**Visit note: camera quadcopter drone**

The customer moulds plastic housings and assembles small electronics. It wants its own product: a ready-to-fly camera quadcopter for hobby film-makers and estate agents, 100,000 a year.

What they need:
- Take-off mass 1.7 kg, camera and battery included, and 24 minutes in the air on one charge in a light wind.
- Full thrust at least twice its weight, for gusts.
- With propellers off and the camera on, it goes into their carrying case: 470 x 470 mm inside, 270 mm deep.
- It carries their 4K camera module (24 g, 8 W). The picture must stay steady about three axes and tilt from level to straight down. No legs in the picture when it looks ahead, and the camera must not touch flat ground.
- The battery charges on the 11.1 V three-cell lithium charger they already sell. Its case must be rated V-0 for flame, and the pack must pass the UN 38.3 transport tests.
- Users change the battery, and take the camera unit off, without tools.
- It survives a level landing at 10 g.
- It holds its position by satellite, and at dusk the pilot can tell front from rear from below.
- Outdoor use in dry weather, 0 to 35 °C, with years of sun.

Factory cost should stay under 280 euros with camera and one battery.

Two limits at their works. Their moulds have a single feed point each, and they won't invest in more. Nobody solders on the final assembly line; people there have screwdrivers and jigs, and boards and battery packs arrive finished.

They expect to miss something on mass or flight time at this price, and want to hear it early.

## Design

**Lift, mass and the battery**

I start with the rotors, because they set everything else. The case allows 470 mm over the motor pods. I put the shafts on a 360 mm square with 330 mm propellers, which leaves 30 mm between discs and makes the craft 420 mm over the pods' screw blisters. Filling the case would allow about 410 mm and 380 mm propellers, and 13% less ideal hover power. But each shell fills from one point. From the upper shell's sprue to a rear pod is already 263 mm in a straight line, on a 1.7 mm wall. At 410 mm it would be about 298 mm, and the same flow ratio would need 1.9 mm. Longer arms with thicker walls are the wrong way to go with mass already tight.

My mass estimate is 1.85 kg, or 18.1 N, so 4.5 N per rotor. Ideal hover power is 4.5^1.5 / √(2 × 1.2 × 0.0855) = 21 W a rotor, 85 W in all. With real propellers, motors and the camera I expect 175 W, or 190 W in a light wind.

The charger fixes three cells in series. I take 5.4 Ah pouch cells at 108 g each: 60 Wh. That gives 60 / 190 = 0.32 h, or 19 minutes. For 24 minutes I'd need 76 Wh, which is 86 g more cells before counting the power to lift them. I keep the smaller pack and report the shortfall.

Full thrust is 11 N a rotor. The ideal power is 80 W; at 60% propeller efficiency that is 134 W, and at 6,000 rpm 0.21 N m. A direct-drive outrunner wound for 650 rpm/V gives 9.55 / 650 × 16 A = 0.235 N m, so each speed controller limits at 16 A. Hover needs less than 0.09 N m against 0.12 N m rated. Gearing would add noise and parts for nothing.

The stator is 35 mm across and 8 mm high. The shaft runs in two 4 x 9 x 4 bearings, 16 mm between centres, in a turned aluminium base. Thrust goes through an E-clip into the lower bearing and up against a shoulder. The propeller studs are M6, right-hand or left-hand, so that drag tightens each propeller.

**An H instead of an X**

In an X frame each motor would hang on a slender arm, 187 mm from the fuselage side: 2.1 N m at the root. In an H, two wings carry two fore-and-aft booms. The wing root takes 22 N × 0.12 m = 2.6 N m, but over a chord of 106 mm, and the hollow root holds two 30 x 42 mm speed controllers under cooling vents. An X arm has no such room. As in an X, both ends of the fuselage stay free, for the battery to slide out behind and the camera in front.

Carbon tubes would be lighter, but they need bonded joints and threaded leads, and the cost aim rules them out. I mould the airframe as two shells that meet at mid-height. A boom half by itself is an open channel. Screwed together they make a tube 11 mm wide and about 25 mm deep; loose halves would be little more than a third as stiff in bending. At the wing's rear edge the boom carries up to 11 N × 162 mm = 1.8 N m, which is under 5 MPa. So 39 screws close the shells, four of them in each boom and one into the canopy's nose, and a tongue on the lower rim locates the seam.

The lower shell is black ASA, 1.6 mm, which stands the sun without paint. The upper one is painted ABS. Inside corners are rounded, 0.8 mm in the wings, and diagonal struts brace the pods.

**Landing**

At 10 g the ground pushes with 1.85 × 98 = 181 N, 90 N a leg. The pads stand at x = 136 mm and the leg's flange ends at x = 70 mm. Prying about that edge, the inner pair of screws, 30 mm away, shares 90 × 66 / 30 = 198 N, or about 100 N each if they share it evenly. Ribs from wing to wing pass over those screw rows, so the load goes into the wing walls and not into the thin belly. The legs are unfilled nylon, which bends where glass-filled nylon would crack, on foam pads.

**Holding the picture**

A camera under the middle of the craft would have the skid toes 47° off its axis, inside a wide picture. Under the nose, the lens front is at y = 165 mm and the toes end at 157 mm, so no leg is ahead of it.

Three direct-drive motors of 0.025 N m hold it. They stay small only if every axis balances. The pitch motor weighs 24 g and sits 25 mm to one side, which alone would load the roll axis with 5.9 mN m, a quarter of the rating. A 19 g steel ring on the other side cancels it. About pitch, 75 g of camera 1 mm off balance needs 0.7 mN m. Yaw has no gravity load in level hover; 160 g with its centre 10 mm off the axis, pushed sideways at 5 m/s², needs 8 mN m. Arms and frame are glass-filled nylon for stiffness. The two roll arms are one shape from one tool.

The unit hangs on four silicone dampers, with two pins that catch it if they let go. It slides on a rail with a sprung catch. The module's 8 W goes through a pad into a finned sink with a 25 mm fan.

**Current, wires and the door**

With all rotors at their limit the pack gives 4 × 16 A plus the electronics, about 66 A. The main board carries 70 A, the battery connector 90 A. Because nobody solders on the line, power leads, signals, motor phases and lamps all have plugs. The phases part at a keyed plug in the wing, and moulded combs hold the leads below the seam and clear of the rotors.

The satellite receiver sits above the battery on a copper shield. The compass is in the nose, with brass screws. The inertial sensor rides on a steel weight and soft foam, away from the rotors' beat.

The pack slides in from the tail, behind a hinged door with a 60 N push latch 51 mm above the hinge. At the pack's handle, at most 28.5 mm above it, that holds 107 N; a 10 g bump of a 380 g pack gives 37 N.

**Assembly and service**

Motors, boards and leads go into the lower shell from above, then the battery cradle with its bridge. The upper shell arrives with its canopy on, and the shell screws come from below. Lamps, legs, gimbal, battery, door and propellers follow. Legs and lamps come off without opening the shells; a speed controller means unscrewing the propellers, which stand over the upper shell, taking off the gimbal and the legs, because both stand under some of the shell screws, and then taking out all 39.

**The check**

- Mass 1.7 kg: missed, about 1.85 kg. Shell walls set by the single feed point are part of it. Taking the 150 g out of the cells would leave only 32 Wh, so I won't release the model until the buyer has chosen which may give way, mass or flight time.
- 24 minutes: missed, about 19, and less in practice, because the controller lands with charge in hand. If the mass may rise, 243 g more cells, and perhaps 40 g more case and bay, make 105 Wh and a craft of 2.13 kg that draws 235 W: with a tenth kept for landing, 0.9 × 105 / 235 = 0.4 h, at a thrust of 44 / 20.9 = 2.1 times the weight. Both are so close that the landing reserve, the larger case and bay, and their cost have to be worked out before the buyer chooses. The model doesn't yet have this larger pack, case and bay.
- Twice its weight in thrust: 44 / 18.1 = 2.4 on paper; to be tested.
- Case: met, 420 x 420 x 226 mm with propellers off.
- Steady picture: to be tested. Tilt: met, from 30° up to straight down. Legs out of the picture: met looking straight ahead; with the camera turned 30° sideways, a toe comes to about 61° off its axis.
- Camera off the ground: about 12 mm clear at rest in any attitude. The foam can give 10 mm in a hard landing, and the dampers sag too, which would leave a tilted camera 2 mm at most. So the flight controller levels the camera before it lands: the ball, 34 mm in radius and centred 57 mm up, then clears the ground by 23 mm, and by 13 mm with the foam pressed in. How much of that the dampers and legs take is to be tested.
- Charger: met in voltage and cell count; the adapter lead from it to the pack's plug isn't in the model yet and has to be added. V-0 case: the PC-ABS grade is V-0, but the case is only 1.1 to 1.6 mm thick and thinner at the welded rim, so this is to be tested. UN 38.3: to be tested.
- Battery and camera off without tools: met. The door has a push latch, the camera's plug a thumb latch and its rail a sprung catch.
- 10 g landing: to be tested.
- Satellite hold: to be tested. Front from rear: not shown yet. The lamps face down, but their boards still need their colours set, white in front and red behind.
- 0 to 35 °C and sun: to be tested, above all the camera's temperature. Its heat spreader comes near 75 °C on a 25 °C day, so near 85 °C at 35 °C. I need the module's limit from the customer; if that's lower, the sink or fan must grow. The unpainted plastics outside, apart from the ASA shell, need UV-stabilised grades, which I haven't specified.
- No soldering on the line: met. Some joints there are glued, such as the skid pads, the pivot's bearing and the phase plugs in the wings. The plugs can only be glued once the motors and speed controllers are in, so the line must be equipped for gluing. One feed point a mould: to be tested, above all whether the shells fill out to the far pods. The upper one's melt runs at least 263 / 1.7 = 155 times the wall, so a filling simulation must come before the moulds are cut.
- 280 euros: not costed; the parts list has to be priced before release. The moulded airframe, unpainted lower shell and shared roll arm serve it.

design.py (build123d, millimetres) builds the pieces and their assembly, and ends with product, the parts list, where each made piece names the folder of its shop programs. Its other words: bodies: what moves as one, the first standing still; joins: how the copies of a body hold; joints: a tree, each at 0 in the pose drawn; after: joints that move first; holds_by: the pair that keeps a setting, or hand, or load; flexible: thin and springy; stops: copies that meet at the end of a range; cables: drawn only; order: each copy with the way it comes from, and how far; show: about six seconds of the product at work; comes_out: pulls right out; limbs: a latch, tab or flap that bends as part of its piece; yearly: how many are made in a year; spec: the ratings, loads, sizes and flows of such a product; drives: what moves each axis; balances: it walks, flies, swims or balances; tolerances: datums, sizes and fits that matter, by piece. Part 1 of 4:

FILE: design.py
"""Camera quadcopter with an H frame of truss arms and a three-axis gimbal. x to the craft's right, y to the nose, z up."""

import math
from bisect import bisect
from functools import cache

from build123d import *


# ---------------------------------------------------------------- airframe
SPAN = 180  # half the side of the rotor square
PODS = [(SPAN, SPAN), (-SPAN, SPAN), (-SPAN, -SPAN), (SPAN, -SPAN)]  # front right, front left, rear left, rear right
WALL, UPPER_WALL, CANOPY_WALL = 1.6, 1.7, 1.4  # the upper shell has the longest way for the melt
DRAFT, SHUT_OFF = 2, 5  # of walls, and of edges at which the halves of a mould shut on each other
COVE, ROOT = 0.8, 0.5  # radii in the inside corners between walls, and at the roots of ribs and bosses
HULL_SEAM, BOOM_SEAM = 162, 194.5  # heights at which the shells meet
LIP, LIP_HIGH, LIP_PLAY = (0.8, 1.5), 1.3, 0.1  # the tongue on the lower shell's rim, from and to how far under the skin
KNEE_IN, KNEE_OUT, KNEE_BLEND = 68, 176, 16  # the dihedral runs between these x
DIHEDRAL = (BOOM_SEAM - HULL_SEAM) / (KNEE_OUT - KNEE_IN)
SIDE_LEAN = 6
# y, half width at the seam, height of the shoulder's outer edge, half width and height of its inner edge
HULL = [(-172, 20, 183, 10, 190), (-141, 33.5, 190, 18, 195.5), (-117, 40, 193, 22, 198.5), (-88, 45.5, 193.5, 25.5, 200), (-30, 48.5, 193, 29.5, 200.5),
        (30, 48, 190.5, 30, 198), (65, 45.5, 186, 29.5, 193.5), (95, 42.5, 179.5, 28.5, 187.5), (110, 41, 171, 28, 182.5), (122, 39.5, 156, 27.5, 174),
        (136, 37, 140, 27, 157)]
# y, half width and height of the deck's crease, height of its crown
SPINE = [(-172, 7, 193, 195.5), (-150, 11, 200, 204), (-125, 14.5, 206.5, 211.5), (-94, 18, 211, 218), (-50, 21.5, 214.5, 223), (-10, 24, 215, 225)]
# y, half width and height where it leaves the shoulder, half width and height of the crease, height of the crown
CANOPY = [(-42, 28.5, 200.5, 23, 207.5, 220.5), (0, 30, 199.5, 25, 205.5, 219), (40, 30, 197, 25, 203, 215), (80, 29, 191, 24.5, 197.5, 208),
          (120, 27.5, 175, 23, 188.5, 197), (149, 24.5, 162, 20.5, 179, 185.5), (170, 20, 162, 17.5, 171, 176), (189.5, 16, 158, 15, 162, 165)]
NOSE_Y, NOSE_R = 165, 21
GATE_RELIEF = (6, 0.6)  # wide and deep
HUMP = [(-16, 200.5), (-37, 224)]  # y, z of the slanted joint between canopy and spine
DOOR_Y, DOOR_KNEE, DOOR_TOP, DOOR_PUSH = -117, 193, (-129, 211), 1.5  # the door is pressed in by so many degrees to work its latch
TAIL = [(-174, 200), (-152, 188, 7), (-115, 143)]  # y, z of the door's hollow rear face
TAIL_CORNER = [(39, -119, 162), (30, -141, 190), (13, -160, 193)]  # its corner facets
GAP = 0.25  # between covers
BELLY_Z, CHIN_Z, CHEEK_Y, CHEEK_TIP = 145, 148, 118, 132
# x, leading edge, trailing edge, top, bottom, width of the edge chamfers
WING = [(38, 37, -93, 184.5, 148, 17), (60, 28, -78, 181, 148, 11), (78, 25, -69, 178.5, 149.5, 7), (96, 27.5, -60.5, 180.5, 157, 5),
        (136, 34.5, -41, 192.5, 171, 4.5), (166, 40, -26, 201, 180.5, 4.5), (196, 45, -11, 203.5, 184.5, 4.5)]
TIP = [(-26, 186), (-12, 188.8), (14, 192.5), (40, 188.8), (52, 186)]  # y, x of the wing tip's bulge
WINDOW = [(104, 8), (97, -30), (159, -8.5), (159, 21)]
WINDOW_FLARE = [(-9, 1.5), (-11, -7), (11, -1), (11, 4)]  # how the corners open toward the top skin
VENTS, VENT_FIRST, VENT_STEP, VENT_SIZE, VENT_SKEW, SLAT = 8, (67.5, 2), (-0.75, -7.4), (18, 3.8), 16, (2.4, 0.8)
BOOM_X, BOOM_W, BOOM_TOP, BOOM_END = 181, 11, 201, 160
BOOM_KEEL = [(-BOOM_END, 177.5), (-46, 176), (-26, 171.5), (36, 171.5), (56, 176), (BOOM_END, 177.5)]  # y, z
STRUTS = [((92, 17), (166, 167)), ((91, -52), (164, -169))]  # front and rear: from the wing to the pod
STRUT_W, STRUT_UP, STRUT_DOWN = 8, (4.6, 7), (-8, -13.5)
STRUT_SCREWS = [(0.33, 0.68), (0.32, 0.68)]  # shares of each strut's length
BRACES = [((180, 80), (136, 104), 6.5), ((180, 129), (138, 107), 4.5), ((180, -65), (130, -113), 6.5), ((180, -135), (132, -113), 4.5)]
GUSSET = [(179, 145), (179, 157), (163, 163), (159, 156)]
POD_R, POD_TOP, POD_BOTTOM = 26, 207.5, 172
BLISTER_AT, BLISTER_R = 26.4, 3.6
LAMP_R, LAMP_TIP = 16, 157.5
MOTOR_SEAT = 186
LOUVRE_X, LOUVRE_Y, LOUVRE_END, LOUVRE_PITCH = (4, 18), -42, -88, 5.5
SCOOP = [(33, 196), (50, 180), (106, 178.5), (106, 200), (33, 200)]  # y, z

# ---------------------------------------------------------------- legs
LEG_TOP, SKID_IN, SKID_RIM, LEG_WALL, SKID_WALL = 147, 134, 15.5, 2, 1.6
# z, outer and inner x, front and rear y
LEG = [(28, 147.5, SKID_IN, 66, -14), (38, 145.5, SKID_IN, 51, -2), (50, 142, 131, 40, 2), (78, 129, 117.5, 30.5, -7), (105, 110.5, 95.5, 21, -18), (127, 90.5, 71.5, 13, -28),
       (LEG_TOP + 3, 65, 42, 12.5, -38)]
LEG_WINDOWS = [[(29.5, 45), (13.5, 45), (0, 95), (6.5, 106), (12.5, 100)], [(-8, 117), (-20, 138), (-4, 138), (-1, 129)]]  # y, z
# y, outer x, top
SKID = [(-116, 142.5, 26.5), (-70, 146.5, 32), (-20, 149, 36.5), (25, 150, 37.5), (70, 149, 36), (115, 146.5, 32), (160, 142.5, 27.5)]
SKID_ENDS = [[(-106, 30), (-114, 14)], [(150, 31), (157, 22), (148, 14)]]  # y, z
SKID_FIN, SKID_ARCH = (-72, 104), 18.5  # between the shoes the rim rises
PAD_X, PAD_Y, PAD = 136, (-94, 127), (13, 32, 12)
FLANGE_X, FLANGE_Y, FLANGE_T = (35, 70), (-38, 14), 3
LEG_SCREW_X, LEG_SCREW_Y = (40, 62), (-26, 5)
LEG_SCREWS = [(x, y) for x in LEG_SCREW_X for y in LEG_SCREW_Y]
SPARS_Y, SPAR_T, SPAR_TOPS = (*LEG_SCREW_Y, -12, -36), 1.4, (150.2, 156.4)  # ribs from wing to wing; their tops under the main board and under the speed controllers
SPARS_END = (92, 104, 104, 92)  # two end in the window's wall
STRINGERS_X = (48, 72)  # ribs from each wing's leading to its trailing edge

# ---------------------------------------------------------------- rotors; heights from the motor's seat
PROP_D, HUB_D, HUB_HIGH, SPINNER_D, SPINNER_HIGH = 330, 40, 9, 20, 14
# radius, y of the leading and trailing edge, their heights over the hub's seat, thickness
BLADE = [(15, 6.5, -6.5, 5.2, 2.6, 3.2), (23, 8.5, -7.5, 6.2, 1.6, 3.2), (36, 13, -15, 7.6, -3.4, 2.8), (70, 12, -13.5, 7.4, 0, 2.2), (120, 10.5, -9.5, 7, 3.2, 1.7),
         (PROP_D / 2 - 0.3, 9, -6, 6.8, 4.8, 1.3)]
BLADE_EDGE = 0.8
BLADE_ANGLES = [130, 41, 129, 39.5]
FAN_WINDOWS, FAN_PITCH, FAN_R = 4, 25, (12.8, 18)
GATE_AT, GATE_DRILL, GATE_SUNK = 7.8, 4, 0.3  # two dimples under the nut: the sprue is drilled out of one, the other balances it
BELL_D, BELL_TOP, RING_BORE, RING_Z = 42, 31, 40.4, (9, 27)
BASE_D, BASE_T, MOTOR_PCD, TUBE_D, TUBE_TOP = 30, 4, 22, 12, 20
STATOR_D, STATOR_Z, TEETH, POLES, AIR_GAP = 35, (11.5, 19.5), 12, 14, 0.4
TOOTH_W, MAGNET = 3, (2.4, 6)  # the magnets: thick and wide; they are as long as the stack
BEARING_BORE, BEARING_D, BEARING_W, BEARING_INNER, BEARING_BALLS = 4, 9, 4, 5.6, (6.5, 1.5)  # 684 bearings; the balls' circle and their size
SHAFT_D = BEARING_BORE - 0.01  # 4 f5: it slides through both inner rings by hand, so that the wave washer can preload them
STUD_D, STUD_LONG, NUT_D = 6, 9, 10  # M6
BELL_VENTS, BELL_VENT_D, BELL_VENT_R = 8, 7, 13.5

# ---------------------------------------------------------------- gimbal
GIMBAL_Y, BALL_Y, BALL_Z, BALL_R = 122, 131, 57, 34
PLATE, PLATE_R, DAMPER_AT, DAMPER_HOLE = 70, 9, 26, 8
DAMPERS = [(sx * DAMPER_AT, sy * DAMPER_AT) for sx in (1, -1) for sy in (1, -1)]
SLIDE_Z, RIBBED_Z = (137, 143, 146.5), (118.5, 125)
RAIL_W, RAIL_NECK, RAIL_Z, RAIL_Y = 24, 18, (142.5, 144.5, CHIN_Z - 0.6), (-32, 30)
RAIL_SCREWS = [(0, -20), (0, 6)]
GM_D, GM_LONG, GM_PCD, GM_BORE = 28, 15, 16, 6  # gimbal motors, whose bores pass the plugs of the leads
YAW_TOP, ROLL_REAR, PITCH_OUT = 118, 64.5, 32.5  # where the three stators seat
ARM_T, ARM_W = 2.5, 17
BALL_SIDE, CHEEK_IN, CHEEK_OUT, CAP_D = 25.5, 26.2, 37, 22
FORK_Y, FORK_HIGH = 96, 15
LENS_Y, LENS_D, BEZEL_D, SNOUT_R, CHIN_DROP, CHIN_R = 33.5, 21, 26.4, 14, 30, 42
GILL_X, GILL, GILL_PITCH, GILLS, MICROPHONE = 20.6, (2.4, 5.2), 6.4, 5, (9, 23)  # the row of slits on each side of the lens
REAR_SLITS_X, REAR_SLITS_Z = (17, 22), (12, 15, 18)
INLET, INLET_PITCH, INLETS = (19, 2), 3.6, 5  # behind the fan
WEB_Y, CAMERA_POSTS, MODULE_SCREWS = (-13.5, -11), [(12, 20), (-12, -20)], [(-10, 10), (10, -10)]
SPREADER, HEAT_PAD, SINK_X, SINK_BASE, FIN, FIN_PITCH, FINS, FAN = 14, 1, (-19, 15), 1.5, (1, 6), 4, 7, (25, 6, 2.5)  # the fan: square, thick, at its lugs
COUNTERWEIGHT = (29, 7.5, 4)  # balances the pitch motor about the roll axis
GUARD_PIN, GUARD_HEAD, GUARD_PLAY = 3, (11, 1), 2  # pins through two of the dampers

# ---------------------------------------------------------------- inside the fuselage
PILOT, CLEAR, HEAD_ROOM, POST_D, TOWER_D, WEB = 1.7, 2.5, 4.7, 4.6, 7.4, 1.8  # for 2.2 mm thread-forming screws
HULL_POSTS = [(33, -104, 184), (36, 56, 176), (32, 102, 171)]  # x, y, height of the joint
WING_POSTS = [(86.5, -14, 168), (171, 6, 193.5)]
BOOM_SCREWS_Y, BOOM_TOWER, BOOM_JOINT, SLEEVE_D = (-125, -60, 70, 130), 188, 191, 4  # the leads pass on both sides of the sleeve between tower and joint
CANOPY_POSTS = [(0, -4, 200.5), (0, 95, 189.5), (0, 165, 167)]
DECK_WINDOW, SPRUE_HOLE = ((-21, 21), (24, 84)), ((0, 12), 6.5)  # the sprue is drilled out of the deck
BOOM_COMBS, POD_COMB_Y, WING_COMBS_X = (-92, -34, 52, 100), 151, (110, 155)
PHASE_PLUG, PHASE_PLUG_X, PHASE_PLUG_UP, PHASE_PITCH = (27, 5.3, 13.3), 133, 2.8, 3.5  # MR30, mated, on edge between the wing's combs
PHASE_D, LEADS_APART, LEADS_SUNK = 1.6, 5.7, 5  # the leads lie two deep in both slots of a comb, so far under the seam
BEAMS = [((100, 17.5), (168, 30.5), 1), ((100, -45), (168, -16.5), -1)]  # where the leads enter and leave the wing's front and rear beam, and their way along the boom
BOARD_T, MAIN_Z, MAIN_Y, MAIN_SIZE = 1.6, 151.6, -14, (56, 158)
MAIN_HOLES = [(sx * 23.5, y) for sx in (1, -1) for y in (-60, -14, 60)]
ESC_Z, ESC_SIZE, ESC_HOLES = 158.5, (30, 42), [(2, 17.8), (2, -17.8)]
ESCS = [(64, 0), (64, -43)]
LAMP_BOARD_D, LAMP_BOARD_T, LAMP_NOTCH, LAMP_EARS = 31.8, 1, 2, 20.3
SWITCH_Y, SWITCH_TRAVEL, SWITCH_KNOB, STATUS_Y, STATUS_D = -61, 2, 8, -86, 12
RECEIVER_Y, COMPASS_Y, NOSE_BOARD_Z, NOSE_HOLES, COMPASS_SIZE = 115, 146, 155, [(-12, 0), (12, 0)], (31, 18)
BELLY_SOCKET_Y, BELLY_SOCKET, BELLY_SOCKET_OUT, PLUG_IN, PLUG_GRIP = 76, (10.6, 7.4, 14), 3, 7, 6.5  # the gimbal's lead plugs in from below
SENSOR_Y, SENSOR_BOARD, SENSOR_WEIGHT, SENSOR_WINDOW, SENSOR_PAD, BAROMETER_FOAM = 13, (20, 20, 0.8), (22, 22, 1.5), (9, 7), (5, 5, 3), (13, 10, 1.5)
SENSOR_PADS = [(sx * 8, sy * 8) for sx in (1, -1) for sy in (1, -1)]
# plugs and solder pads, each in its board's own x and y
BATTERY_PADS, BULLET_HIGH, POWER_PLUGS_Y, SIGNAL_PLUGS_Y, GPS_PLUG_Y, SENSOR_PLUG_Y = [(4.4, 74.5), (-4.4, 74.5)], 10, (-4, -46.5), (11, -30), 47, 8
XT30_X, GIMBAL_PLUG_X, COMPASS_PLUG_X, RECEIVER_PLUG_X = 20, 15, -13.5, -22.8
PHASE_PADS, ESC_SUPPLY_PADS, ESC_SIGNAL_PLUG, ESC_LAMP_PLUG = [(12.3, y) for y in (8.6, 0, -8.6)], [(-12.3, -2.5), (-12.3, 2.5)], (-6, 16.6), (-6, -16.6)
LAMP_PLUG, GIMBAL_PLUGS_X, ROLL_PLUG, PITCH_PLUG, CAMERA_PLUG = (0, 6), (-5.1, 5.1), (-4.6, -22.8), (4.6, -22.8), (0, -13.4)
PACK, PACK_Y, PACK_Z, PACK_SEAM, PACK_WALL = (49, 150, 32), -37, 161.5, 18.5, 1.2  # 3.4 stay free over the cells, which swell by up to 2.6
HANDLE, PACK_PLAY = 22, 1
CELL, CELL_Y, CELL_PAD, PLUG, PLUG_PIN, PROTECTOR = (44, 132, 8.6), -6, (40, 24, 2), (22, 9, 9), 4, (32, 3.6, 24)
CRADLE_REAR, CRADLE_FRONT, CRADLE_T, CRADLE_WALL, CRADLE_TOP, HEADROOM = -112, 49, 1.8, 2, 192, 1
CRADLE_NOTCHES, CRADLE_SILL = [(-106, -78), (-66, -32), (-20, 33)], 172
CRADLE_FEET = [(33, -88), (33, 23)]
BRIDGE_POSTS, BRIDGE_Y = [(30.5, -72), (30.5, -26)], (-92, -20)
GPS_Y, SHIELD = -48, (44, 44, 0.1)
HINGE, HINGE_PIN, KNUCKLE, DOOR_OPEN = (-120.5, 151.5), (2, 42), 10, 100
LUGS, LUG_HOLE = [(KNUCKLE + 0.2, KNUCKLE + 4.6), (KNUCKLE + 6.8, KNUCKLE + 11.2)], HINGE_PIN[0] + 0.25  # x; the hole passes the pin's knurl
DOOR_STOP, DOOR_EDGE = (2.65, 4.8), 3.1  # so far behind and under the pin; the door's lower edge, so far over it
STRIKER_Y, LATCH_Z, LATCH_Y, LATCH_SCREWS = -109, (199.7, 206.5), (-106.05, -85), [(-7.5, -88.5), (7.5, -88.5)]
EYE_Z, CLAW_Y, CLAW_OPEN = (200.5, 204.5), -103, 20
GIMBAL_BOARD, GIMBAL_BOARD_Y, GIMBAL_BOARD_Z, GIMBAL_HOLES = (31, 52), 5, 128.6, [(0, 22.5), (12.3, -14), (-12.3, -14)]


# ---------------------------------------------------------------- lofting and drafted features
ARCH = -1  # a corner that is only the control point of a crown
FAR = 400


def tan(degrees):
    return math.tan(math.radians(degrees))


def polar(r, degrees, about=(0, 0)):
    return about[0] + r * math.cos(math.radians(degrees)), about[1] + r * math.sin(math.radians(degrees))


def row_at(rows, s):
    """The row at station s, on curves that pass through the given rows and never overshoot them."""
    rates = [[(q - p) / (b[0] - a[0]) for p, q in zip(a, b)] for a, b in zip(rows, rows[1:])]
    slopes = [rates[0], *([2 * p * q / (p + q) if p * q > 0 else 0 for p, q in zip(a, b)] for a, b in zip(rates, rates[1:])), rates[-1]]
    k = min(max(bisect([r[0] for r in rows], s) - 1, 0), len(rows) - 2)
    h = rows[k + 1][0] - rows[k][0]
    t = (s - rows[k][0]) / h
    return [(1 + 2 * t) * (1 - t) ** 2 * a + t * (1 - t) ** 2 * h * p + t * t * (3 - 2 * t) * b + t * t * (t - 1) * h * q
            for a, b, p, q in zip(rows[k], rows[k + 1], slopes[k], slopes[k + 1])]


def outline(corners, put, arcs=False):
    """A closed wire through corners (u, v, blend); put(u, v) is where a corner lies in space. A blend is a parabola, or an arc, that starts so far from its corner."""
    points, spans = [Vector(put(c[0], c[1])) for c in corners], []
    for k, p in enumerate(points):
        blend, sides = corners[k][2] if len(corners[k]) > 2 else 0, (points[k - 1], points[(k + 1) % len(points)])
        backs = [min(blend, 0.46 * (q - p).length) for q in sides]
        a, b = sides if blend == ARCH else (p + (q - p).normalized() * (min(backs) if arcs else back) for q, back in zip(sides, backs))
        spans.append((a, p, b) if blend else (p,))
    edges = []
    for span, after in zip(spans, spans[1:] + spans[:1]):
        if len(span) == 3:
            edges.append(Edge.make_tangent_arc(span[0], span[1] - span[0], span[2]) if arcs else Edge.make_bezier(*span))
        if (after[0] - span[-1]).length > 1e-6:
            edges.append(Edge.make_line(span[-1], after[0]))
    return Wire(edges)


def inset(corners, wall, rates=None):
    """The corners, a wall further in. rates: how fast each corner moves along a loft, so that slanted walls keep their thickness."""
    if not wall:
        return corners
    points, lines, out = [complex(c[0], c[1]) for c in corners], [], []
    pairs = list(zip(points, points[1:] + points[:1]))
    hand = math.copysign(1, sum((a.conjugate() * b).imag for a, b in pairs))
    for k, (a, b) in enumerate(pairs):
        way = (b - a) / abs(b - a)
        slope = ((rates[k] + rates[(k + 1) % len(points)]) / 2 / way).imag if rates else 0
        lines.append((a + way * 1j * hand * wall * math.hypot(1, slope), way))
    for k, corner in enumerate(corners):
        (p, u), (q, v) = lines[k - 1], lines[k]
        at, turn = p + u * ((q - p) / v).imag / (u / v).imag, v / u
        blend = corner[2] if len(corner) > 2 else 0
        out.append((at.real, at.imag, max(blend - wall * hand * turn.imag / (1 + turn.real), 0.4) if blend > 0 else blend))
    return out


def both_sides(half, middle=()):
    return [*half, *middle, *[(-c[0], *c[1:]) for c in half[::-1]]]


def skin(rows, section, along, wall=0, span=None, steps=14):
    """A smooth solid along "x", "y" or "z" through section(*row); with a wall, the room inside it."""
    first, last = span or (rows[0][0], rows[-1][0])
    wires = []
    for k in range(steps + 1):
        s = first + (last - first) * k / steps
        before, here, after = (section(*row_at(rows, s + d)) for d in (-2, 0, 2))
        rates = [complex(b[0] - a[0], b[1] - a[1]) / 4 for a, b in zip(before, after)]
        wires.append(outline(inset(here, wall, rates), laid(along, s)))
    return Solid.make_loft(wires)


def laid(along, s):
    return {"x": lambda u, v: (s, u, v), "y": lambda u, v: (u, s, v), "z": lambda u, v: (u, v, s)}[along]


def prism(corners, along, start, end, draft=0):
    """The outline drawn out from start to end; with draft it narrows on the way."""
    wire = outline(corners, laid(along, start), True)
    if not draft:
        return Solid.extrude(Face(wire), Vector(laid(along, end - start)(0, 0)))
    return Solid.make_loft([wire, outline(inset(corners, abs(end - start) * tan(draft)), laid(along, end), True)], ruled=True)


def oblong(u0, u1, v0, v1, blend=0):
    return [(u0, v0, blend), (u1, v0, blend), (u1, v1, blend), (u0, v1, blend)]


def slab(x, y, z, draft=0, blend=0):
    """A block between two x, two y and two z; with draft it narrows toward the second z."""
    return prism(oblong(*x, *y, blend), "z", *z, draft)


def peg(at, d, start, end, draft=0, along="z"):
    """A round peg or hole, d across at its start; with draft it narrows toward its end."""
    a, b = (Vector(laid(along, s)(*at)) for s in (start, end))
    base, length = Plane(a, z_dir=b - a), abs(end - start)
    return Solid.make_cone(d / 2, d / 2 - length * tan(draft), length, base) if draft else Solid.make_cylinder(d / 2, length, base)


def turned(corners, at=(0, 0), along="z", clock=0):
    """The outline (radius, height, blend) revolved about an axis through at."""
    origin, way = Vector(laid(along, 0)(*at)), Vector(laid(along, 1)(0, 0))
    out = Vector(laid(along, 0)(*polar(1, clock)))
    return Solid.revolve(Face(outline(corners, lambda r, h: origin + out * r + way * h, True)), 360, Axis(origin, way))


def beyond(a, b, c, inside, wall=0):
    """All that lies on the far side, seen from inside, of the plane through three points; with a wall, from that much sooner."""
    a, b, c = Vector(a), Vector(b), Vector(c)
    out = (b - a).cross(c - a).normalized()
    out = out if out.dot(a - Vector(inside)) > 0 else -out
    return Solid.make_box(FAR, FAR, FAR, Plane(a - out * wall, z_dir=out)).translate(-(Plane(a, z_dir=out).x_dir + Plane(a, z_dir=out).y_dir) * FAR / 2)


def ridges(shape, where=lambda at: True, hollow=False, least=40):
    """The sharp outer edges of a shape, or its hollow ones, whose middles lie there. A room's ridges are the inside corners of the piece round it."""
    met, found = {}, []
    for face in shape.faces():
        for edge in face.edges():
            other, first = met.setdefault(edge, (face, edge))
            if other is not face and where(at := first.position_at(0.5)):
                a, b = other.normal_at(at), face.normal_at(at)
                if a.get_angle(b) > least and (a.cross(b).dot(first.tangent_at(0.5)) < 0) == hollow:
                    found.append(first)
    return found


def pair(*shapes):
    """The shapes and their mirror images on the left."""
    return [*shapes, *(s.mirror(Plane.YZ) for s in shapes)]


def whole(right):
    """The right half of a shape, joined to its mirror image."""
    half = right.cut(slab((-2 * FAR, 0), (-FAR, FAR), (-FAR, FAR)))
    return half.fuse(half.mirror(Plane.YZ), glue=True)


def pairs(points):
    return [*points, *((-p[0], *p[1:]) for p in points)]


# ---------------------------------------------------------------- the airframe's skin; with a wall, each body is the room inside it
def slope_z(x):
    return HULL_SEAM + (abs(x) - KNEE_IN) * DIHEDRAL


def seam_z(x):
    """Height of the joint between the shells."""
    into = abs(x) - KNEE_IN + KNEE_BLEND
    return HULL_SEAM + DIHEDRAL * max(into, 0) ** 2 / (4 * KNEE_BLEND) if into < 2 * KNEE_BLEND else min(slope_z(x), BOOM_SEAM)


@cache
def under_seam(lift=0):
    """All that lies under the joint between the shells."""
    half = [(FAR, 0), (FAR, BOOM_SEAM), (KNEE_OUT, BOOM_SEAM), (KNEE_IN, HULL_SEAM, KNEE_BLEND)]
    with BuildPart() as below:
        add(prism(both_sides(half), "y", -FAR, FAR))
        add([peg(pod, 2 * (POD_R + 17), BOOM_SEAM - 12, BOOM_SEAM, 45) for pod in PODS])  # the joint is level round each pod
    return below.part.solid().translate((0, 0, lift))


def hull_section(y, w, z_out, w_in, z_in):
    side = lambda z: w - (z - HULL_SEAM) * tan(SIDE_LEAN)
    return both_sides([(side(125), 125), (side(z_out), z_out, 2.2), (w_in, z_in)])


def spine_section(y, w, z, crown):
    _, _, _, w_in, z_in = row_at(HULL, y)
    foot = w_in - 0.4 + (w_in - w) * 5 / (z - z_in)
    return both_sides([(foot, z_in - 5), (w, z)], [(0, 2 * crown - z, ARCH)])


def canopy_section(y, w_low, z_low, w, z, crown):
    return both_sides([(w_low + (w_low - w) * 12 / (z - z_low), z_low - 12), (w, z)], [(0, 2 * crown - z, ARCH)])


def slanted(a, b, z):
    """y at height z on the line through two points (y, z)."""
    return a[0] + (b[0] - a[0]) * (z - a[1]) / (b[1] - a[1])


def ahead_of_hump(shift):
    return prism([(slanted(*HUMP, 180) + shift, 180), (40, 180), (40, 240), (slanted(*HUMP, 240) + shift, 240)], "x", -60, 60)


def behind_door(shift=0):
    """All that lies behind the fuselage's rear rim, which has draft from the seam both ways."""
    rim = [(DOOR_Y - abs(z - HULL_SEAM) * tan(2.5), z) for z in (100, HULL_SEAM, DOOR_KNEE)]
    return prism([(y + shift, z) for y, z in [*rim, (slanted(rim[-1], DOOR_TOP, 260), 260), (-260, 260), (-260, 100)]], "x", -70, 70)


def behind_gap(extra=0):
    """All that lies behind the door's rim; the gap opens toward the top, as far as the door is pressed in."""
    return behind_door(-GAP - extra).rotate(Axis((0, *HINGE), (1, 0, 0)), DOOR_PUSH)


def scoop(wall):
    """The notch in the cheek's shoulder."""
    corners = inset(SCOOP, -wall)
    inner = outline(corners, lambda y, z: (42 - wall - (y - 50) * 0.035 - (z - 180) * tan(SIDE_LEAN), y, z))
    return Solid.make_loft([inner, outline([(y, z - 1) for y, z, *_ in corners], laid("x", 56))], ruled=True)


def louvre(wall):
    """The ramp that is sunk into one side of the spine's deck."""
    def floor(x, y):
        deep = 2.6 * (y - LOUVRE_END) / (LOUVRE_Y - LOUVRE_END)
        return x, y, 223.6 + (y - LOUVRE_Y) * 0.075 - (x - LOUVRE_X[0]) * 0.4 - deep - wall * 1.1
    corners = inset([(LOUVRE_X[0], LOUVRE_Y), (LOUVRE_X[0], LOUVRE_END), (LOUVRE_X[1] - 4, LOUVRE_END), (LOUVRE_X[1], LOUVRE_Y)], -wall)
    return Solid.make_loft([outline(corners, floor), outline(inset(corners, -0.6), laid("z", 232))], ruled=True)


def louvre_slats():
    return [slab((0, 24), (y - 0.9, y + 0.9), (210, 228), 1) for y in (LOUVRE_Y - LOUVRE_PITCH * k for k in range(1, 5))]


@cache
def fuselage_top(wall=0):
    with BuildPart() as spine:
        add(skin(SPINE, spine_section, "y", wall, span=(-140, -10), steps=6))
        add(ahead_of_hump(-wall * 1.35), mode=Mode.SUBTRACT)
        add(louvre(wall) if wall else louvre(0).cut(*louvre_slats()), mode=Mode.SUBTRACT)
    with BuildPart() as top:
        add(skin(HULL, hull_section, "y", wall, span=(-134, HULL[-1][0]), steps=27))
        add(scoop(wall), mode=Mode.SUBTRACT)
        add(spine.part)
    return top.part.solid()


def tub_section(y, w, *_):
    floor = row_at([(-140, BELLY_Z + 9), (-108, BELLY_Z), (48, BELLY_Z), (68, CHIN_Z), (140, CHIN_Z)], y)[1]
    side = lambda z: w + (z - HULL_SEAM) * tan(SIDE_LEAN)
    return both_sides([(side(175), 175), (side(157), 157, 2), (w - 9, floor, 3)])


def chin_section(y, w_low, z_low, w, z, crown):
    half = w_low + (w_low - w) * (z_low - HULL_SEAM) / (z - z_low)
    return both_sides([(half + 13 * tan(8), 175), (half - 13.5 * tan(8), CHIN_Z + 0.5, 5)])


def round_nose(corners, wall):
    """All that lies ahead of the nose, which is turned to the outline (radius, z)."""
    return slab((-40, 40), (NOSE_Y, 220), (130, 215)).cut(turned([(max(c[0], 0), *c[1:]) for c in inset(corners, wall)], (0, NOSE_Y), clock=270))


@cache
def fuselage_bottom(wall=0):
    cheek = [(row_at(HULL, CHEEK_Y)[1], CHEEK_Y, HULL_SEAM), (HULL[-1][3], CHEEK_TIP, HULL_SEAM), (HULL[-1][3], CHEEK_TIP - 4, CHIN_Z)]
    with BuildPart() as tub:
        add(skin(HULL, tub_section, "y", wall, span=(-124, CHEEK_TIP + 2), steps=26))
        add(beyond(*cheek, (0, 0, HULL_SEAM), wall), mode=Mode.SUBTRACT)
    with BuildPart() as chin:
        add(skin(CANOPY, chin_section, "y", wall, span=(124, CANOPY[-1][0]), steps=4))
        add(round_nose([(-5, 135), (7, 135), (7, 141), (NOSE_R, HULL_SEAM), (NOSE_R + 2, 185), (-5, 185)], wall) & slab((-40, 40), (NOSE_Y + 6 - wall, 220), (130, 215), DRAFT), mode=Mode.SUBTRACT)
        add(beyond((0, NOSE_Y + NOSE_R + 1, HULL_SEAM - 2), (9, NOSE_Y + NOSE_R + 1, HULL_SEAM - 2), (0, NOSE_Y + 2, CHIN_Z), (0, 0, 200), wall), mode=Mode.SUBTRACT)
    return tub.part.fuse(chin.part).solid()


def wing_top_section(x, front, rear, top, bottom, chamfer):
    seam = seam_z(x)
    edge = seam + 0.3 * (top - seam)
    lean = lambda z: (z - seam) * tan(8)
    return [(front - lean(seam - 9), seam - 9), (front - lean(edge), edge, 2), (front - chamfer, top, 2.5),
            (rear + chamfer * 1.1, top, 2.5), (rear + lean(edge), edge, 2), (rear + lean(seam - 9), seam - 9)]


def wing_bottom_section(x, front, rear, top, bottom, chamfer):
    seam = seam_z(x)
    lean = lambda z: (seam - z) * tan(8)
    return [(front - lean(seam + 9), seam + 9), (front - lean(bottom), bottom, 5), (rear + lean(bottom), bottom, 5), (rear + lean(seam + 9), seam + 9)]


def tip_section(up):
    def section(y, x):
        reach = (9, 12.5, 22) if up > 0 else (13, 15, 30)
        z = lambda h: BOOM_SEAM + up * h
        return [(x + 0.9, z(-12)), (x - reach[0] * 0.075, z(reach[0]), 7), (x - 24, z(reach[1] + 3.5)), (20, z(reach[2] + 40)), (20, z(-70))]
    return section


def window(up, wall):
    """The opening through the wing; it flares toward the top skin."""
    corners = lambda flare, grow: inset([(x + dx * flare, y + dy * flare, 5 + 3 * flare) for (x, y), (dx, dy) in zip(WINDOW, WINDOW_FLARE)], -grow)
    levels = [(-12, 0, wall - 0.6), (4 - wall / 2, 0, wall + 0.2), (15 - wall, 1.5, wall + 0.5)] if up > 0 else [(12, 0, wall - 1.8), (-22, 0, wall + 3.6)]
    return Solid.make_loft([outline(corners(flare, grow), lambda x, y: (x, y, slope_z(x) + h)) for h, flare, grow in levels], ruled=True)


def bar_section(width, high, wall, back=10):
    """Half of a boom or strut: high above its seam (below, if negative), with draft, and round at the far side."""
    back = -math.copysign(back, high)
    half = lambda h: width / 2 - h * math.copysign(tan(DRAFT), high)
    return inset(both_sides([(half(back), back), (half(high), high, width / 2)]), wall)


def bar(a, b, width, highs, wall=0):
    """A strut or brace from a to b that lies on the dihedral."""
    across = Vector(b[1] - a[1], a[0] - b[0]).normalized()
    put = lambda p: lambda u, v: (p[0] + across.X * u, p[1] + across.Y * u, slope_z(p[0] + across.X * u) + v)
    return Solid.make_loft([outline(bar_section(width, h, wall), put(p)) for p, h in zip((a, b), highs)], ruled=True)


def strut_screws():
    return [(a[0] + (b[0] - a[0]) * t, a[1] + (b[1] - a[1]) * t, math.degrees(math.atan2(b[1] - a[1], b[0] - a[0]))) for (a, b), shares in zip(STRUTS, STRUT_SCREWS) for t in shares]


def strut_blisters(up):
    """The two small swellings beside each strut screw."""
    shape = lambda z: [(0, z - up * 4), (2.4, z - up * 4), (2.2, z + up * 2), (1.9, z + up * 4.4, 1.6), (0, z + up * 4.8)]
    spots = [(polar(STRUT_W / 2 + 0.3, way + turn, (x, y)), way + turn + 180) for x, y, way in strut_screws() for turn in (90, -90)]
    return [turned(shape(slope_z(at[0]) - 0.8), at, clock=clock) for at, clock in spots]


def pod_blisters(pod, up):
    if up > 0:
        shape = [(0, BOOM_SEAM - 3), (BLISTER_R + 0.1, BOOM_SEAM - 3), (BLISTER_R - 0.2, BOOM_SEAM + 6, 4), (0.8, POD_TOP - 1), (0, POD_TOP - 1)]
    else:
        shape = [(0, BOOM_SEAM + 3), (BLISTER_R + 0.1, BOOM_SEAM + 3), (BLISTER_R - 0.3, BOOM_SEAM - 9), (0, BOOM_SEAM - 9)]
    return [turned(shape, polar(BLISTER_AT, a, pod), clock=a + 180) for a in range(0, 360, 90)]


def pod_top(pod, wall):
    top = POD_TOP + (wall - 1.2) * 2 if wall else POD_TOP
    return turned([(0, BOOM_SEAM - 6), (POD_R + 0.3 - wall, BOOM_SEAM - 6), (POD_R - 0.4 - wall, BOOM_SEAM + 7, 5), (POD_R - 1.3 - wall, top), (0, top)], pod, clock=45)


def pod_bottom(pod, wall):
    """A cup with a well from below for the lamp; the well's roof is the motor's seat."""
    corners = [(0, BOOM_SEAM + 6), (POD_R + 0.3 - wall, BOOM_SEAM + 6), (POD_R - 0.5 - wall, BOOM_SEAM - 11, 8), (POD_R - 2.4 - wall, POD_BOTTOM + wall, 2.5 - wall),
               (LAMP_R - 0.6 + wall, POD_BOTTOM + wall), (LAMP_R - 1 + wall, MOTOR_SEAT - 2.4 + wall * 1.5, 0 if wall else COVE), (0, MOTOR_SEAT - 2.4 + wall * 1.5)]
    return turned(corners, pod, clock=45)


RIGHT_PODS = [pod for pod in PODS if pod[0] > 0]


@cache
def arm(up, wall=0):
    """The right wing with its boom, struts and pods: the upper half (up = 1) or the lower (-1), a little past the seam."""
    with BuildPart() as wing:
        add(skin(WING, wing_top_section if up > 0 else wing_bottom_section, "x", wall, span=(WING[0][0] - (0 if up > 0 else 4), WING[-1][0]), steps=12))
        add(skin(TIP, tip_section(up), "y", wall, steps=6).fuse(slab((10, 170), (-110, 60), (110, 250))), mode=Mode.INTERSECT)
        add(window(up, wall), mode=Mode.SUBTRACT)
    keel = [(y, BOOM_TOP) for y in (-BOOM_END, BOOM_END)] if up > 0 else BOOM_KEEL
    boom = [outline(bar_section(BOOM_W, z - BOOM_SEAM, wall), lambda u, v: (BOOM_X + u, y, BOOM_SEAM + v)) for y, z in keel]
    with BuildPart() as side:
        add(wing.part)
        add(Solid.make_loft(boom, ruled=True))
        add([(pod_top if up > 0 else pod_bottom)(pod, wall) for pod in RIGHT_PODS])
        add([bar(a, b, STRUT_W, STRUT_UP if up > 0 else STRUT_DOWN, wall) for a, b in STRUTS])
        if not wall:
            add([blister for pod in RIGHT_PODS for blister in pod_blisters(pod, up)] + strut_blisters(up))
        if not wall and up > 0:
            add([bar(a, b, width, (3.8, 3.8) if width > 5 else (3.3, 3.3)) for a, b, width in BRACES] + [prism([(x, y * way) for x, y in GUSSET], "z", BOOM_SEAM - 8, BOOM_SEAM + 3, DRAFT) for way in (1, -1)])
    return side.part.solid()


@cache
def airframe(up, wall=0):
    """The fuselage with the right arm."""
    left = slab((-70, -8 + wall), (-200, 220), (100, 260))
    return (fuselage_top if up > 0 else fuselage_bottom)(wall).cut(left).fuse(arm(up, wall)).solid()


@cache
def canopy_body(wall=0):
    with BuildPart() as body:
        add(skin(CANOPY, canopy_section, "y", wall, steps=12))
        add(round_nose([(-5, 140), (NOSE_R + 22 * tan(8), 140), (NOSE_R - 38 * tan(8), 200), (-5, 200)], wall) & slab((-40, 40), (NOSE_Y + 9, 220), (130, 215)), mode=Mode.SUBTRACT)
    return body.part.solid()


@cache
def under_canopy(lift=0):
    """All that lies under the canopy's rim, which follows the hump, the deck between the shoulders and the chin."""
    deck = [(y, row_at(HULL, y)[4] + GAP + lift) for y in range(HUMP[0][0], 125, 10)] + [(CHEEK_TIP + 0.6, HULL_SEAM + lift)]
    start = (slanted(*HUMP, deck[0][1] - lift) + GAP + lift, deck[0][1])
    corners = [deck[-1], (FAR, deck[-1][1]), (FAR, 0), (-FAR, 0), (-FAR, 240), (slanted(*HUMP, 240) + GAP + lift, 240), start]
    put = laid("x", -FAR / 2)
    rim = [Edge.make_spline([put(*p) for p in [start, *deck[1:]]]), *(Edge.make_line(put(*a), put(*b)) for a, b in zip(corners, corners[1:]))]
    return Solid.extrude(Face(Wire(rim)), (FAR, 0, 0))


def door_section(y, w, z_out, w_in, z_in):
    _, w_deck, z_deck, crown = row_at(SPINE, y)
    return both_sides([(w - 9, BELLY_Z + 3), (w, HULL_SEAM, 2), (w - (z_out - HULL_SEAM) * tan(SIDE_LEAN), z_out, 2.2), (w_in, z_in), (w_deck, z_deck)], [(0, 2 * crown - z_deck, ARCH)])


@cache
def door_body(wall=0):
    inside = (0, DOOR_Y, 190)
    with BuildPart() as body:
        add(skin(HULL, door_section, "y", wall, span=(HULL[0][0] + 2, DOOR_Y + 6), steps=4))
        add(prism(inset([*TAIL, (TAIL[-1][0], 120), (TAIL[0][0], 120)], -wall), "x", -60, 60), mode=Mode.SUBTRACT)
        add(pair(beyond(*TAIL_CORNER, inside, wall)), mode=Mode.SUBTRACT)
    return body.part.solid()


# ---------------------------------------------------------------- shells and covers
def pod_screws():
    return [(*polar(BLISTER_AT, a, pod), BOOM_SEAM) for pod in RIGHT_PODS for a in (0, 180, math.copysign(90, pod[1]))]


def shell_screws():
    """x, y and the height of the joint, for each screw on the right that draws the shells together."""
    return HULL_POSTS + WING_POSTS + pod_screws() + [(x, y, slope_z(x) - 3.2) for x, y, _ in strut_screws()]


def boom_screws():
    return [(BOOM_X, y) for y in BOOM_SCREWS_Y]


def vent_at(k):
    return VENT_FIRST[0] + VENT_STEP[0] * k, VENT_FIRST[1] + VENT_STEP[1] * k


def vents():
    with BuildPart() as slots:
        with BuildSketch(Plane.XY.offset(172)):
            with Locations(*map(vent_at, range(VENTS))):
                RectangleRounded(*VENT_SIZE, 1.2, rotation=VENT_SKEW)
        extrude(amount=16)
    return slots.part.solids()


def slats():
    """The raised bar ahead of each vent."""
    def put(at):
        return lambda u, v: (*polar(u, VENT_SKEW + 90, at), row_at(WING, at[0])[3] + v)
    section = both_sides([(SLAT[0] / 2 + 0.2, -0.6), (SLAT[0] / 2 - 0.4, SLAT[1], 0.6)])
    return [Solid.make_loft([outline(section, put(polar(reach * (VENT_SIZE[0] / 2 - 1), VENT_SKEW, vent_at(k - 0.5)))) for reach in (-1, 0, 1)]) for k in range(VENTS)]


def lip_runs():
    """The stretches of the seam on the right that have the lip: the skin's x and y, from and to where (the wall lies to the left), how far the upper wall leans, and the steps."""
    flank, leading, trailing = (lambda y: (row_at(HULL, y)[1], y)), (lambda x: (x, row_at(WING, x)[1])), (lambda x: (x, row_at(WING, x)[2]))
    runs = [(flank, 40, 113, SIDE_LEAN, 5), (flank, -113, -93, SIDE_LEAN, 2), (leading, 88, 53, 8, 5), (leading, 170, 107, 8, 4), (trailing, 52, 86, 8, 5), (trailing, 107, 169, 8, 4)]
    for first, last in ((48, POD_COMB_Y - 4), (4 - POD_COMB_Y, -28)):
        runs += [(lambda y: (BOOM_X + BOOM_W / 2, y), first, last, DRAFT, 1), (lambda y: (BOOM_X - BOOM_W / 2, y), last, first, DRAFT, 1)]
    for pod in RIGHT_PODS:
        arcs = [sorted(math.copysign(1, pod[1]) * a for a in arc) for arc in ((-70, -14), (14, 76), (104, 166))]  # between the blisters
        runs += [(lambda a, pod=pod: polar(POD_R, a, pod), *arc, 3, 5) for arc in arcs]
    return runs


def lip(play=0):
    """The tongues on the lower shell's rim; with play, the rebates that take them in the upper shell."""
    def put(path, s, ahead):
        here, way = complex(*path(s)), complex(*path(s + ahead)) - complex(*path(s - ahead))
        return lambda u, v: ((at := here + 1j * way / abs(way) * u).real, at.imag, seam_z(at.real) + v)
    outer, inner, low, high, solids = LIP[0] - play, LIP[1] + 12 * play, -0.5 - 3 * play, LIP_HIGH + 3 * play, []
    for path, first, last, lean, steps in lip_runs():
        ahead = math.copysign(1, last - first)
        first, last = first - 6 * play * ahead, last + 6 * play * ahead
        section = [(outer + low * tan(lean), low), (inner, low), (inner - high * tan(DRAFT), high), (outer + high * tan(lean), high)]
        solids.append(Solid.make_loft([outline(section, put(path, first + (last - first) * k / steps, ahead)) for k in range(steps + 1)]))
    return solids


def keeper(y):
    """The rib in the upper shell that shuts the comb at a pod, so that the leads stay under the motor's ring."""
    inner, low = BOOM_W / 2 - WALL, BOOM_SEAM - LEADS_SUNK + PHASE_D + 0.3
    side = both_sides([(inner - 0.4, low), (inner - 0.3, BOOM_SEAM), (inner + 1, BOOM_SEAM), (inner + 1, BOOM_TOP)])
    return prism([(BOOM_X + u, z) for u, z in side], "y", y - 1, y + 1) & slab((BOOM_X - 9, BOOM_X + 9), (y - 0.6, y + 0.6), (BOOM_TOP, low - 1), 0.5)


def under_the_roof(at):
    """Whether a corner in the upper shell's right half is rounded: all from the door to the pods are, but for those that run out to nothing behind the louvre and the scoop."""
    louvred = at.X < LOUVRE_X[1] + 4 and LOUVRE_END < at.Y < LOUVRE_Y + 2.5
    scooped = SCOOP[0][0] < at.Y < SCOOP[2][0] - 8 and at.X < KNEE_IN
    rear, front = (DOOR_Y, CHEEK_TIP) if at.X < KNEE_IN + 3 else (-POD_COMB_Y, POD_COMB_Y)
    return at.Z > seam_z(at.X) + 1 and at.X > -5 and rear < at.Y < front and not louvred and not scooped


@cache
def upper_half():
    with BuildPart() as room:
        add(airframe(1, UPPER_WALL))
        fillet(ridges(room.part, under_the_roof), COVE)
        add([peg((x, y), 6, z - 9, POD_TOP, -0.5) for x, y, z in pod_screws()] + [peg((x, y), 6.2, slope_z(x) - 4, slope_z(x) + 9, -1) for x, y, _ in strut_screws()], mode=Mode.SUBTRACT)
        add([under_seam(), behind_door()])
        posts = [peg((x, y), POST_D, z, z + 15, -1) for x, y, z in HULL_POSTS + WING_POSTS]
        posts += [peg((x, y), POST_D - 0.6, slope_z(x) - 3.2, slope_z(x) + 2, -0.5) for x, y, _ in strut_screws()]
        posts += [peg((x, y), 8, z - 3, z + 1, -DRAFT) for x, y, z in CANOPY_POSTS[:2]]
        posts += [peg(at, SLEEVE_D, BOOM_JOINT, BOOM_TOP, -0.5) for at in boom_screws()] + [keeper(way * (POD_COMB_Y + 2)) for way in (1, -1)]
        add(posts, mode=Mode.SUBTRACT)
        fillet(ridges(room.part, under_the_roof, least=60), ROOT)
    with BuildPart() as shell:
        add(airframe(1))
        split(bisect_by=Plane.XY.offset(HULL_SEAM - 4))
        root = lambda at: WING[0][0] < at.X < WING[1][0] and WING[0][2] < at.Y < SCOOP[0][0] and at.Z < WING[0][3]
        fillet(ridges(shell.part, root, hollow=True, least=30), COVE)  # the wing's root bears the whole arm
        add([peg((x, y), 9, z - 4.5, z, DRAFT) for x, y, z in CANOPY_POSTS[:2]] + slats())  # with level pads for the canopy's posts
        add(room.part, mode=Mode.SUBTRACT)
        holes = [peg((x, y), PILOT, z - 1, z + 5.7) for x, y, z in shell_screws()] + [peg((x, y), CLEAR, z - 6, z + 1) for x, y, z in CANOPY_POSTS[:2]]
        holes += [peg(at, PILOT, BOOM_JOINT - 1, BOOM_TOP - UPPER_WALL - 0.1) for at in boom_screws()]
        add([*vents(), slab(*DECK_WINDOW, (180, 205), blend=6), *holes, *lip(LIP_PLAY)], mode=Mode.SUBTRACT)
    return shell.part


def make_upper_shell():
    with BuildPart() as shell:
        add(whole(upper_half()))
        add(peg(*SPRUE_HOLE, 190, 210), mode=Mode.SUBTRACT)
    return shell.part


def board_posts():
    """x, y and top of each post on the right of the lower shell that takes a screw from above."""
    return ([(x, y + MAIN_Y, MAIN_Z) for x, y in MAIN_HOLES if x > 0] + [(x, y, PACK_Z - 0.3 - CRADLE_T) for x, y in CRADLE_FEET]
            + [(ex + x, ey + y, ESC_Z) for ex, ey in ESCS for x, y in ESC_HOLES] + [(x, y + at, NOSE_BOARD_Z) for at in (RECEIVER_Y, COMPASS_Y) for x, y in NOSE_HOLES if x > 0])


def lamp_ears(pod):
    return [polar(LAMP_EARS, a * math.copysign(1, pod[0] * pod[1]), pod) for a in (135, 315)]


def belly_posts():
    """x, y and seat of each blind post that takes a screw from below."""
    return ([(x, y, LEG_TOP) for x, y in LEG_SCREWS] + [(x, y + GIMBAL_Y, RAIL_Z[2]) for x, y in RAIL_SCREWS]
            + [(*at, POD_BOTTOM) for pod in RIGHT_PODS for at in lamp_ears(pod)])


def motor_screws(pod):
    return [polar(MOTOR_PCD / 2, a, pod) for a in range(45, 360, 90)]


def screw_well(x, y, z, sleeve=0):
    """The deep counterbore under a tower's top at height z, with its clearance hole."""
    top = z + sleeve + 1
    return turned([(0, 138), (HEAD_ROOM / 2 + (z - 138) * tan(0.5), 138), (HEAD_ROOM / 2, z - WEB), (CLEAR / 2, z - WEB), (CLEAR / 2, top), (0, top)], (x, y), clock=20)


def beam_at(k, x):
    """The middle of the leads in the wing's front (0) or rear beam (1)."""
    (x0, y0), (x1, y1), _ = BEAMS[k]
    return x, y0 + (y1 - y0) * (x - x0) / (x1 - x0), slope_z(x) - LEADS_SUNK


def along_beam(k, side=1, level=False):
    """The middle of a motor's plug, with x along the leads."""
    x, y, z = beam_at(k, PHASE_PLUG_X)
    way = Vector(beam_at(k, PHASE_PLUG_X + 1)) - Vector(x, y, z)
    turn, rise = math.degrees(math.atan2(way.Y, side * way.X)), math.degrees(math.asin(way.Z / way.length))
    return Pos(side * x, y, z + PHASE_PLUG_UP) * Rot(0, 0, turn) * Rot(0, 0 if level else -rise, 0)

def combs():
    """The slotted ribs in wing and boom that the motors' and lamps' leads are pressed into, and the cheeks that take the motors' plugs."""
    prong, z, cheek = (LEADS_APART - PHASE_D) / 2, BOOM_SEAM - LEADS_SUNK, PHASE_PLUG[1] / 2
    solids = [along_beam(k, level=True) * slab((-5, 5), sorted((side * (cheek - 0.03), side * (cheek + 1.3))), (-11, 0), 0.5) for k in (0, 1) for side in (1, -1)]
    for y in (*BOOM_COMBS, POD_COMB_Y, -POD_COMB_Y):
        side = both_sides([(6, 165), (6, z - PHASE_D), (prong, z - PHASE_D), (prong - 0.1, z + PHASE_D + 0.6, 0.8)])
        solids.append(prism([(BOOM_X + u, *v) for u, *v in side], "y", y - 1, y + 1) & slab((BOOM_X - 9, BOOM_X + 9), (y - 0.7, y + 0.7), (170, BOOM_SEAM), 0.5))
    for x, y, z in (beam_at(k, x) for k in (0, 1) for x in WING_COMBS_X):
        low, top, slot = z - PHASE_D - 0.4, z + PHASE_D + 1.4, prong + PHASE_D + 0.2
        side = both_sides([(15, low - 7), (15, top), (slot + 0.1, top), (slot, low), (prong - 0.2, low), (prong - 0.3, top)])
        solids.append(prism([(y + u, v) for u, v in side], "x", x - 1, x + 1) & slab((x - 0.65, x + 0.65), (y - 16, y + 16), (low - 8, top + 1), 0.5))
    return solids


def spars():
    """The grid of ribs that carries a landing from the legs' sockets into the wings' walls, and across the belly."""
    (low, high), board = SPAR_TOPS, MAIN_SIZE[0] / 2
    side = [(-20, 140), (110, 140), (110, high + 8), (ESCS[0][0] + ESC_SIZE[0] / 2 + 16, high + 8), (ESCS[0][0] + ESC_SIZE[0] / 2 + 1, high), (board + 7, high), (board - 1, low), (-20, low)]
    across = [prism(side, "y", y - 2, y + 2) & slab((-30, end), (y - SPAR_T / 2 - 0.1, y + SPAR_T / 2 + 0.1), (140, high + 9), 0.5) for y, end in zip(SPARS_Y, SPARS_END)]
    return across + [slab((x - SPAR_T / 2 - 0.1, x + SPAR_T / 2 + 0.1), (-100, 45), (140, high), 0.5) for x in STRINGERS_X]


def at_a_root(at):
    """Whether a corner in the lower shell's right half is rounded: all under the seam are, but for the low step in the chin and the plug's cheek in the wing's rear curve."""
    step = CHEEK_TIP < at.Y < CHEEK_TIP + 3 and at.X < HULL[-1][3]
    cheek = (at - Vector(beam_at(1, PHASE_PLUG_X)) + (0, 4, 4)).length < 6.5 and at.Y < beam_at(1, at.X)[1]
    return BELLY_Z < at.Z < seam_z(at.X) - 1 and at.X > -5 and (at.Y > DOOR_Y or at.X > KNEE_IN + 3) and not step and not cheek


def gate_relief(extra=0):
    """The pocket in the rim, under the tip of the nose, that takes the mark of the canopy's gate."""
    wide, deep = GATE_RELIEF[0] / 2 + extra, GATE_RELIEF[1] + extra
    return slab((-wide, wide), (NOSE_Y + NOSE_R - 6, NOSE_Y + NOSE_R + 3), (HULL_SEAM - deep, HULL_SEAM + 1), -30)


@cache
def lower_half():
    with BuildPart() as room:
        add(airframe(-1, WALL))
        fillet(ridges(room.part, lambda at: at.Z < seam_z(at.X) - 2 and KNEE_IN < at.X < KNEE_OUT and abs(at.Y) < SPAN / 2), COVE)
        ribs = combs() + spars()
        ribs += [slab((FLANGE_X[0] - 6.5, 54), (FLANGE_Y[0] - 6.5, FLANGE_Y[1] + 6.5), (LEG_TOP - 1.4, LEG_TOP + WALL), 58)]  # a low mound over the leg's socket
        ribs += [peg((x, y), TOWER_D + 0.6, z - 28, z + 4, 0.5) for x, y, z in pod_screws()]
        ribs += [peg((x, y), TOWER_D, slope_z(x) - 16, slope_z(x) - 3.2, 0.5) for x, y, _ in strut_screws()]
        ribs += [peg(at, TOWER_D + 1.2, BOOM_TOWER - 16, BOOM_TOWER, 0.5).fuse(peg(at, SLEEVE_D + 0.1, BOOM_TOWER - 1, BOOM_JOINT, 0.5)) for at in boom_screws()]
        add(ribs, mode=Mode.SUBTRACT)
        add([slab((-60, 260), (-260, 260), (150, 240)).cut(under_seam()), behind_door()])
        posts = [peg((x, y), TOWER_D + (z - 140) * 2 * tan(0.5), 140, z, 0.5) for x, y, z in HULL_POSTS + WING_POSTS + CANOPY_POSTS[2:]]
        posts += [turned([(0, 140), (POST_D / 2 + (z - 140) * tan(1), 140), (POST_D / 2, z), (0, z)], (x, y), clock=90) for x, y, z in board_posts()]
        posts += [peg((x, y), POST_D + 0.6 + 2.4 * (z == POD_BOTTOM), z - 2, z + 8.8, 1) for x, y, z in belly_posts()]
        add(posts, mode=Mode.SUBTRACT)
        fillet(ridges(room.part, at_a_root, least=60), ROOT)
    with BuildPart() as shell:
        add(airframe(-1))
        add([slab((20, 45), (-112, 110), (168, 190)),  # stock for the towers that stand above the seam
             slab((FLANGE_X[0] - 2.5, FLANGE_X[1] + 1), (FLANGE_Y[0] - 2, FLANGE_Y[1] + 2), (149.3, LEG_TOP - 1.5), 5, 4),  # socket of the leg
             slab((-RAIL_NECK / 2 - 1, RAIL_NECK / 2 + 1), [GIMBAL_Y + y for y in RAIL_Y], (CHIN_Z + 1, RAIL_Z[2]), 5, 2)])  # seat of the gimbal's rail
        add(room.part, mode=Mode.SUBTRACT)
        add(lip())
        holes = [slab((FLANGE_X[0] - 0.5, FLANGE_X[1] + 6), (FLANGE_Y[0] - 0.5, FLANGE_Y[1] + 0.5), (142, LEG_TOP), DRAFT, 3)]
        holes += [gate_relief()]
        holes += [screw_well(*p) for p in shell_screws() + CANOPY_POSTS[2:]] + [screw_well(*at, BOOM_TOWER, BOOM_JOINT - BOOM_TOWER) for at in boom_screws()]
        holes += [peg((x, y), PILOT, z + 1, z - 5.5) for x, y, z in board_posts()] + [peg((x, y), PILOT, z - 1, z + 7.4) for x, y, z in belly_posts()]
        for x, y in RIGHT_PODS:
            holes += [peg(at, 3.3, MOTOR_SEAT - 4, MOTOR_SEAT + 1) for at in motor_screws((x, y))] + [peg((x, y), 10, MOTOR_SEAT - 4, MOTOR_SEAT + 1)]
            holes += [slab((x - 2, x + 2), sorted(y - math.copysign(r, y) for r in (12, 19)), (MOTOR_SEAT - 6, MOTOR_SEAT + 1), -DRAFT)]  # for the lamp's leads
        wide, long, knob = BELLY_SOCKET[0] / 2 + 0.1, BELLY_SOCKET[1] / 2 + 0.1, SWITCH_KNOB / 2
        holes += [peg((0, STATUS_Y), STATUS_D + 0.2, 140, 149), slab((-wide, wide), (BELLY_SOCKET_Y - long, BELLY_SOCKET_Y + long), (140, 152)),
                  slab((-knob - 0.3, knob + 0.3), (SWITCH_Y - knob - SWITCH_TRAVEL, SWITCH_Y + knob), (140, 149), blend=0.8)]  # its ends stop the slider, and take the thumb's force
        add(holes, mode=Mode.SUBTRACT)
    return shell.part


def make_lower_shell():
    with BuildPart() as shell:
        add(whole(lower_half()))
    return shell.part


def make_canopy():
    with BuildPart() as room:
        add(canopy_body(CANOPY_WALL))
        fillet(ridges(room.part, lambda at: at.Y > HUMP[0][0] and at.Z > max(HULL_SEAM, row_at(CANOPY, at.Y)[2] - 2), least=10), 2 * COVE)  # under the creases
        add([peg((x, y), POST_D, z, 225, -0.7) for x, y, z in CANOPY_POSTS], mode=Mode.SUBTRACT)
        fillet(ridges(room.part, lambda at: any(math.dist((at.X, at.Y), (x, y)) < POST_D and at.Z > z + 1 for x, y, z in CANOPY_POSTS)), ROOT)
    with BuildPart() as canopy:
        add(canopy_body())
        add(room.part, mode=Mode.SUBTRACT)
        add(under_canopy(), mode=Mode.SUBTRACT)
        add([peg((x, y), PILOT, z - 1, min(row_at(CANOPY, y)[5] - 2.4, z + 12)) for x, y, z in CANOPY_POSTS], mode=Mode.SUBTRACT)
    return canopy.part


def striker(top):
    """The rib down the middle of the door; its tip is the tongue that the latch grips."""
    return prism(oblong(-1.4, 1.4, EYE_Z[0] - 2.1, top), "y", HULL[0][0] + 4, STRIKER_Y + 2, 0.5)


def under_door(lift=0):
    """All that lies under the door's lower edge, which falls toward the fuselage."""
    edge = lambda y: (y, HINGE[1] + DOOR_EDGE + lift + (HINGE[0] - y) * tan(SHUT_OFF))
    return prism([edge(-140), edge(-100), (-100, 100), (-140, 100)], "x", -FAR, FAR)


def make_battery_door():
    y, z = HINGE
    with BuildPart() as room:
        add(door_body(WALL))
        fillet(ridges(room.part, lambda at: at.Y < DOOR_Y and at.Z > z + 4), COVE)
        keeper = prism(oblong(-0.8, 0.8, PACK_Z + PACK_SEAM - 7, PACK_Z + PACK_SEAM + 2), "y", -147, PACK_Y - PACK[1] / 2 - HANDLE - PACK_PLAY, 0.6)  # keeps the pack on its socket
        add([striker(220), keeper], mode=Mode.SUBTRACT)
        fillet(ridges(room.part, lambda at: abs(at.X) < 2 and at.Y < DOOR_Y and at.Z > z + 8), ROOT)
    with BuildPart() as tongue:
        add(striker(LATCH_Z[1]))
        add(prism(both_sides([(2, DOOR_TOP[0]), (2, STRIKER_Y - 3), (0.45, STRIKER_Y + 1.5)]), "z", 190, 210), mode=Mode.INTERSECT)
        add(prism(oblong(STRIKER_Y - 5.6, STRIKER_Y - 1.8, *EYE_Z), "x", -3, 3), mode=Mode.SUBTRACT)
    with BuildPart() as door:
        add(door_body())
        add(room.part, mode=Mode.SUBTRACT)
        add(behind_gap(), mode=Mode.INTERSECT)
        add(prism([(y - 3.2, z + 3), (y - 15.5, z + 18.5), (y - 0.7, z + 6), (y - 2.2, z + 3)], "x", -LUGS[1][1], LUGS[1][1]))  # pad that stops on the lugs
        add(under_door(), mode=Mode.SUBTRACT)
        add(prism([(y + 2.4, z + 0.8, 1), (y + 2.4, z - 2.4, 2.2), (y - 1.4, z - 2.4, 1.5), (y - 5.4, z + 4.9), (y - 3, z + 6), (y - 0.7, z + 6)], "x", -KNUCKLE, KNUCKLE))
        add(peg(HINGE, HINGE_PIN[0] - 0.02, -20, 20, along="x"), mode=Mode.SUBTRACT)
        add(tongue.part)
    return door.part
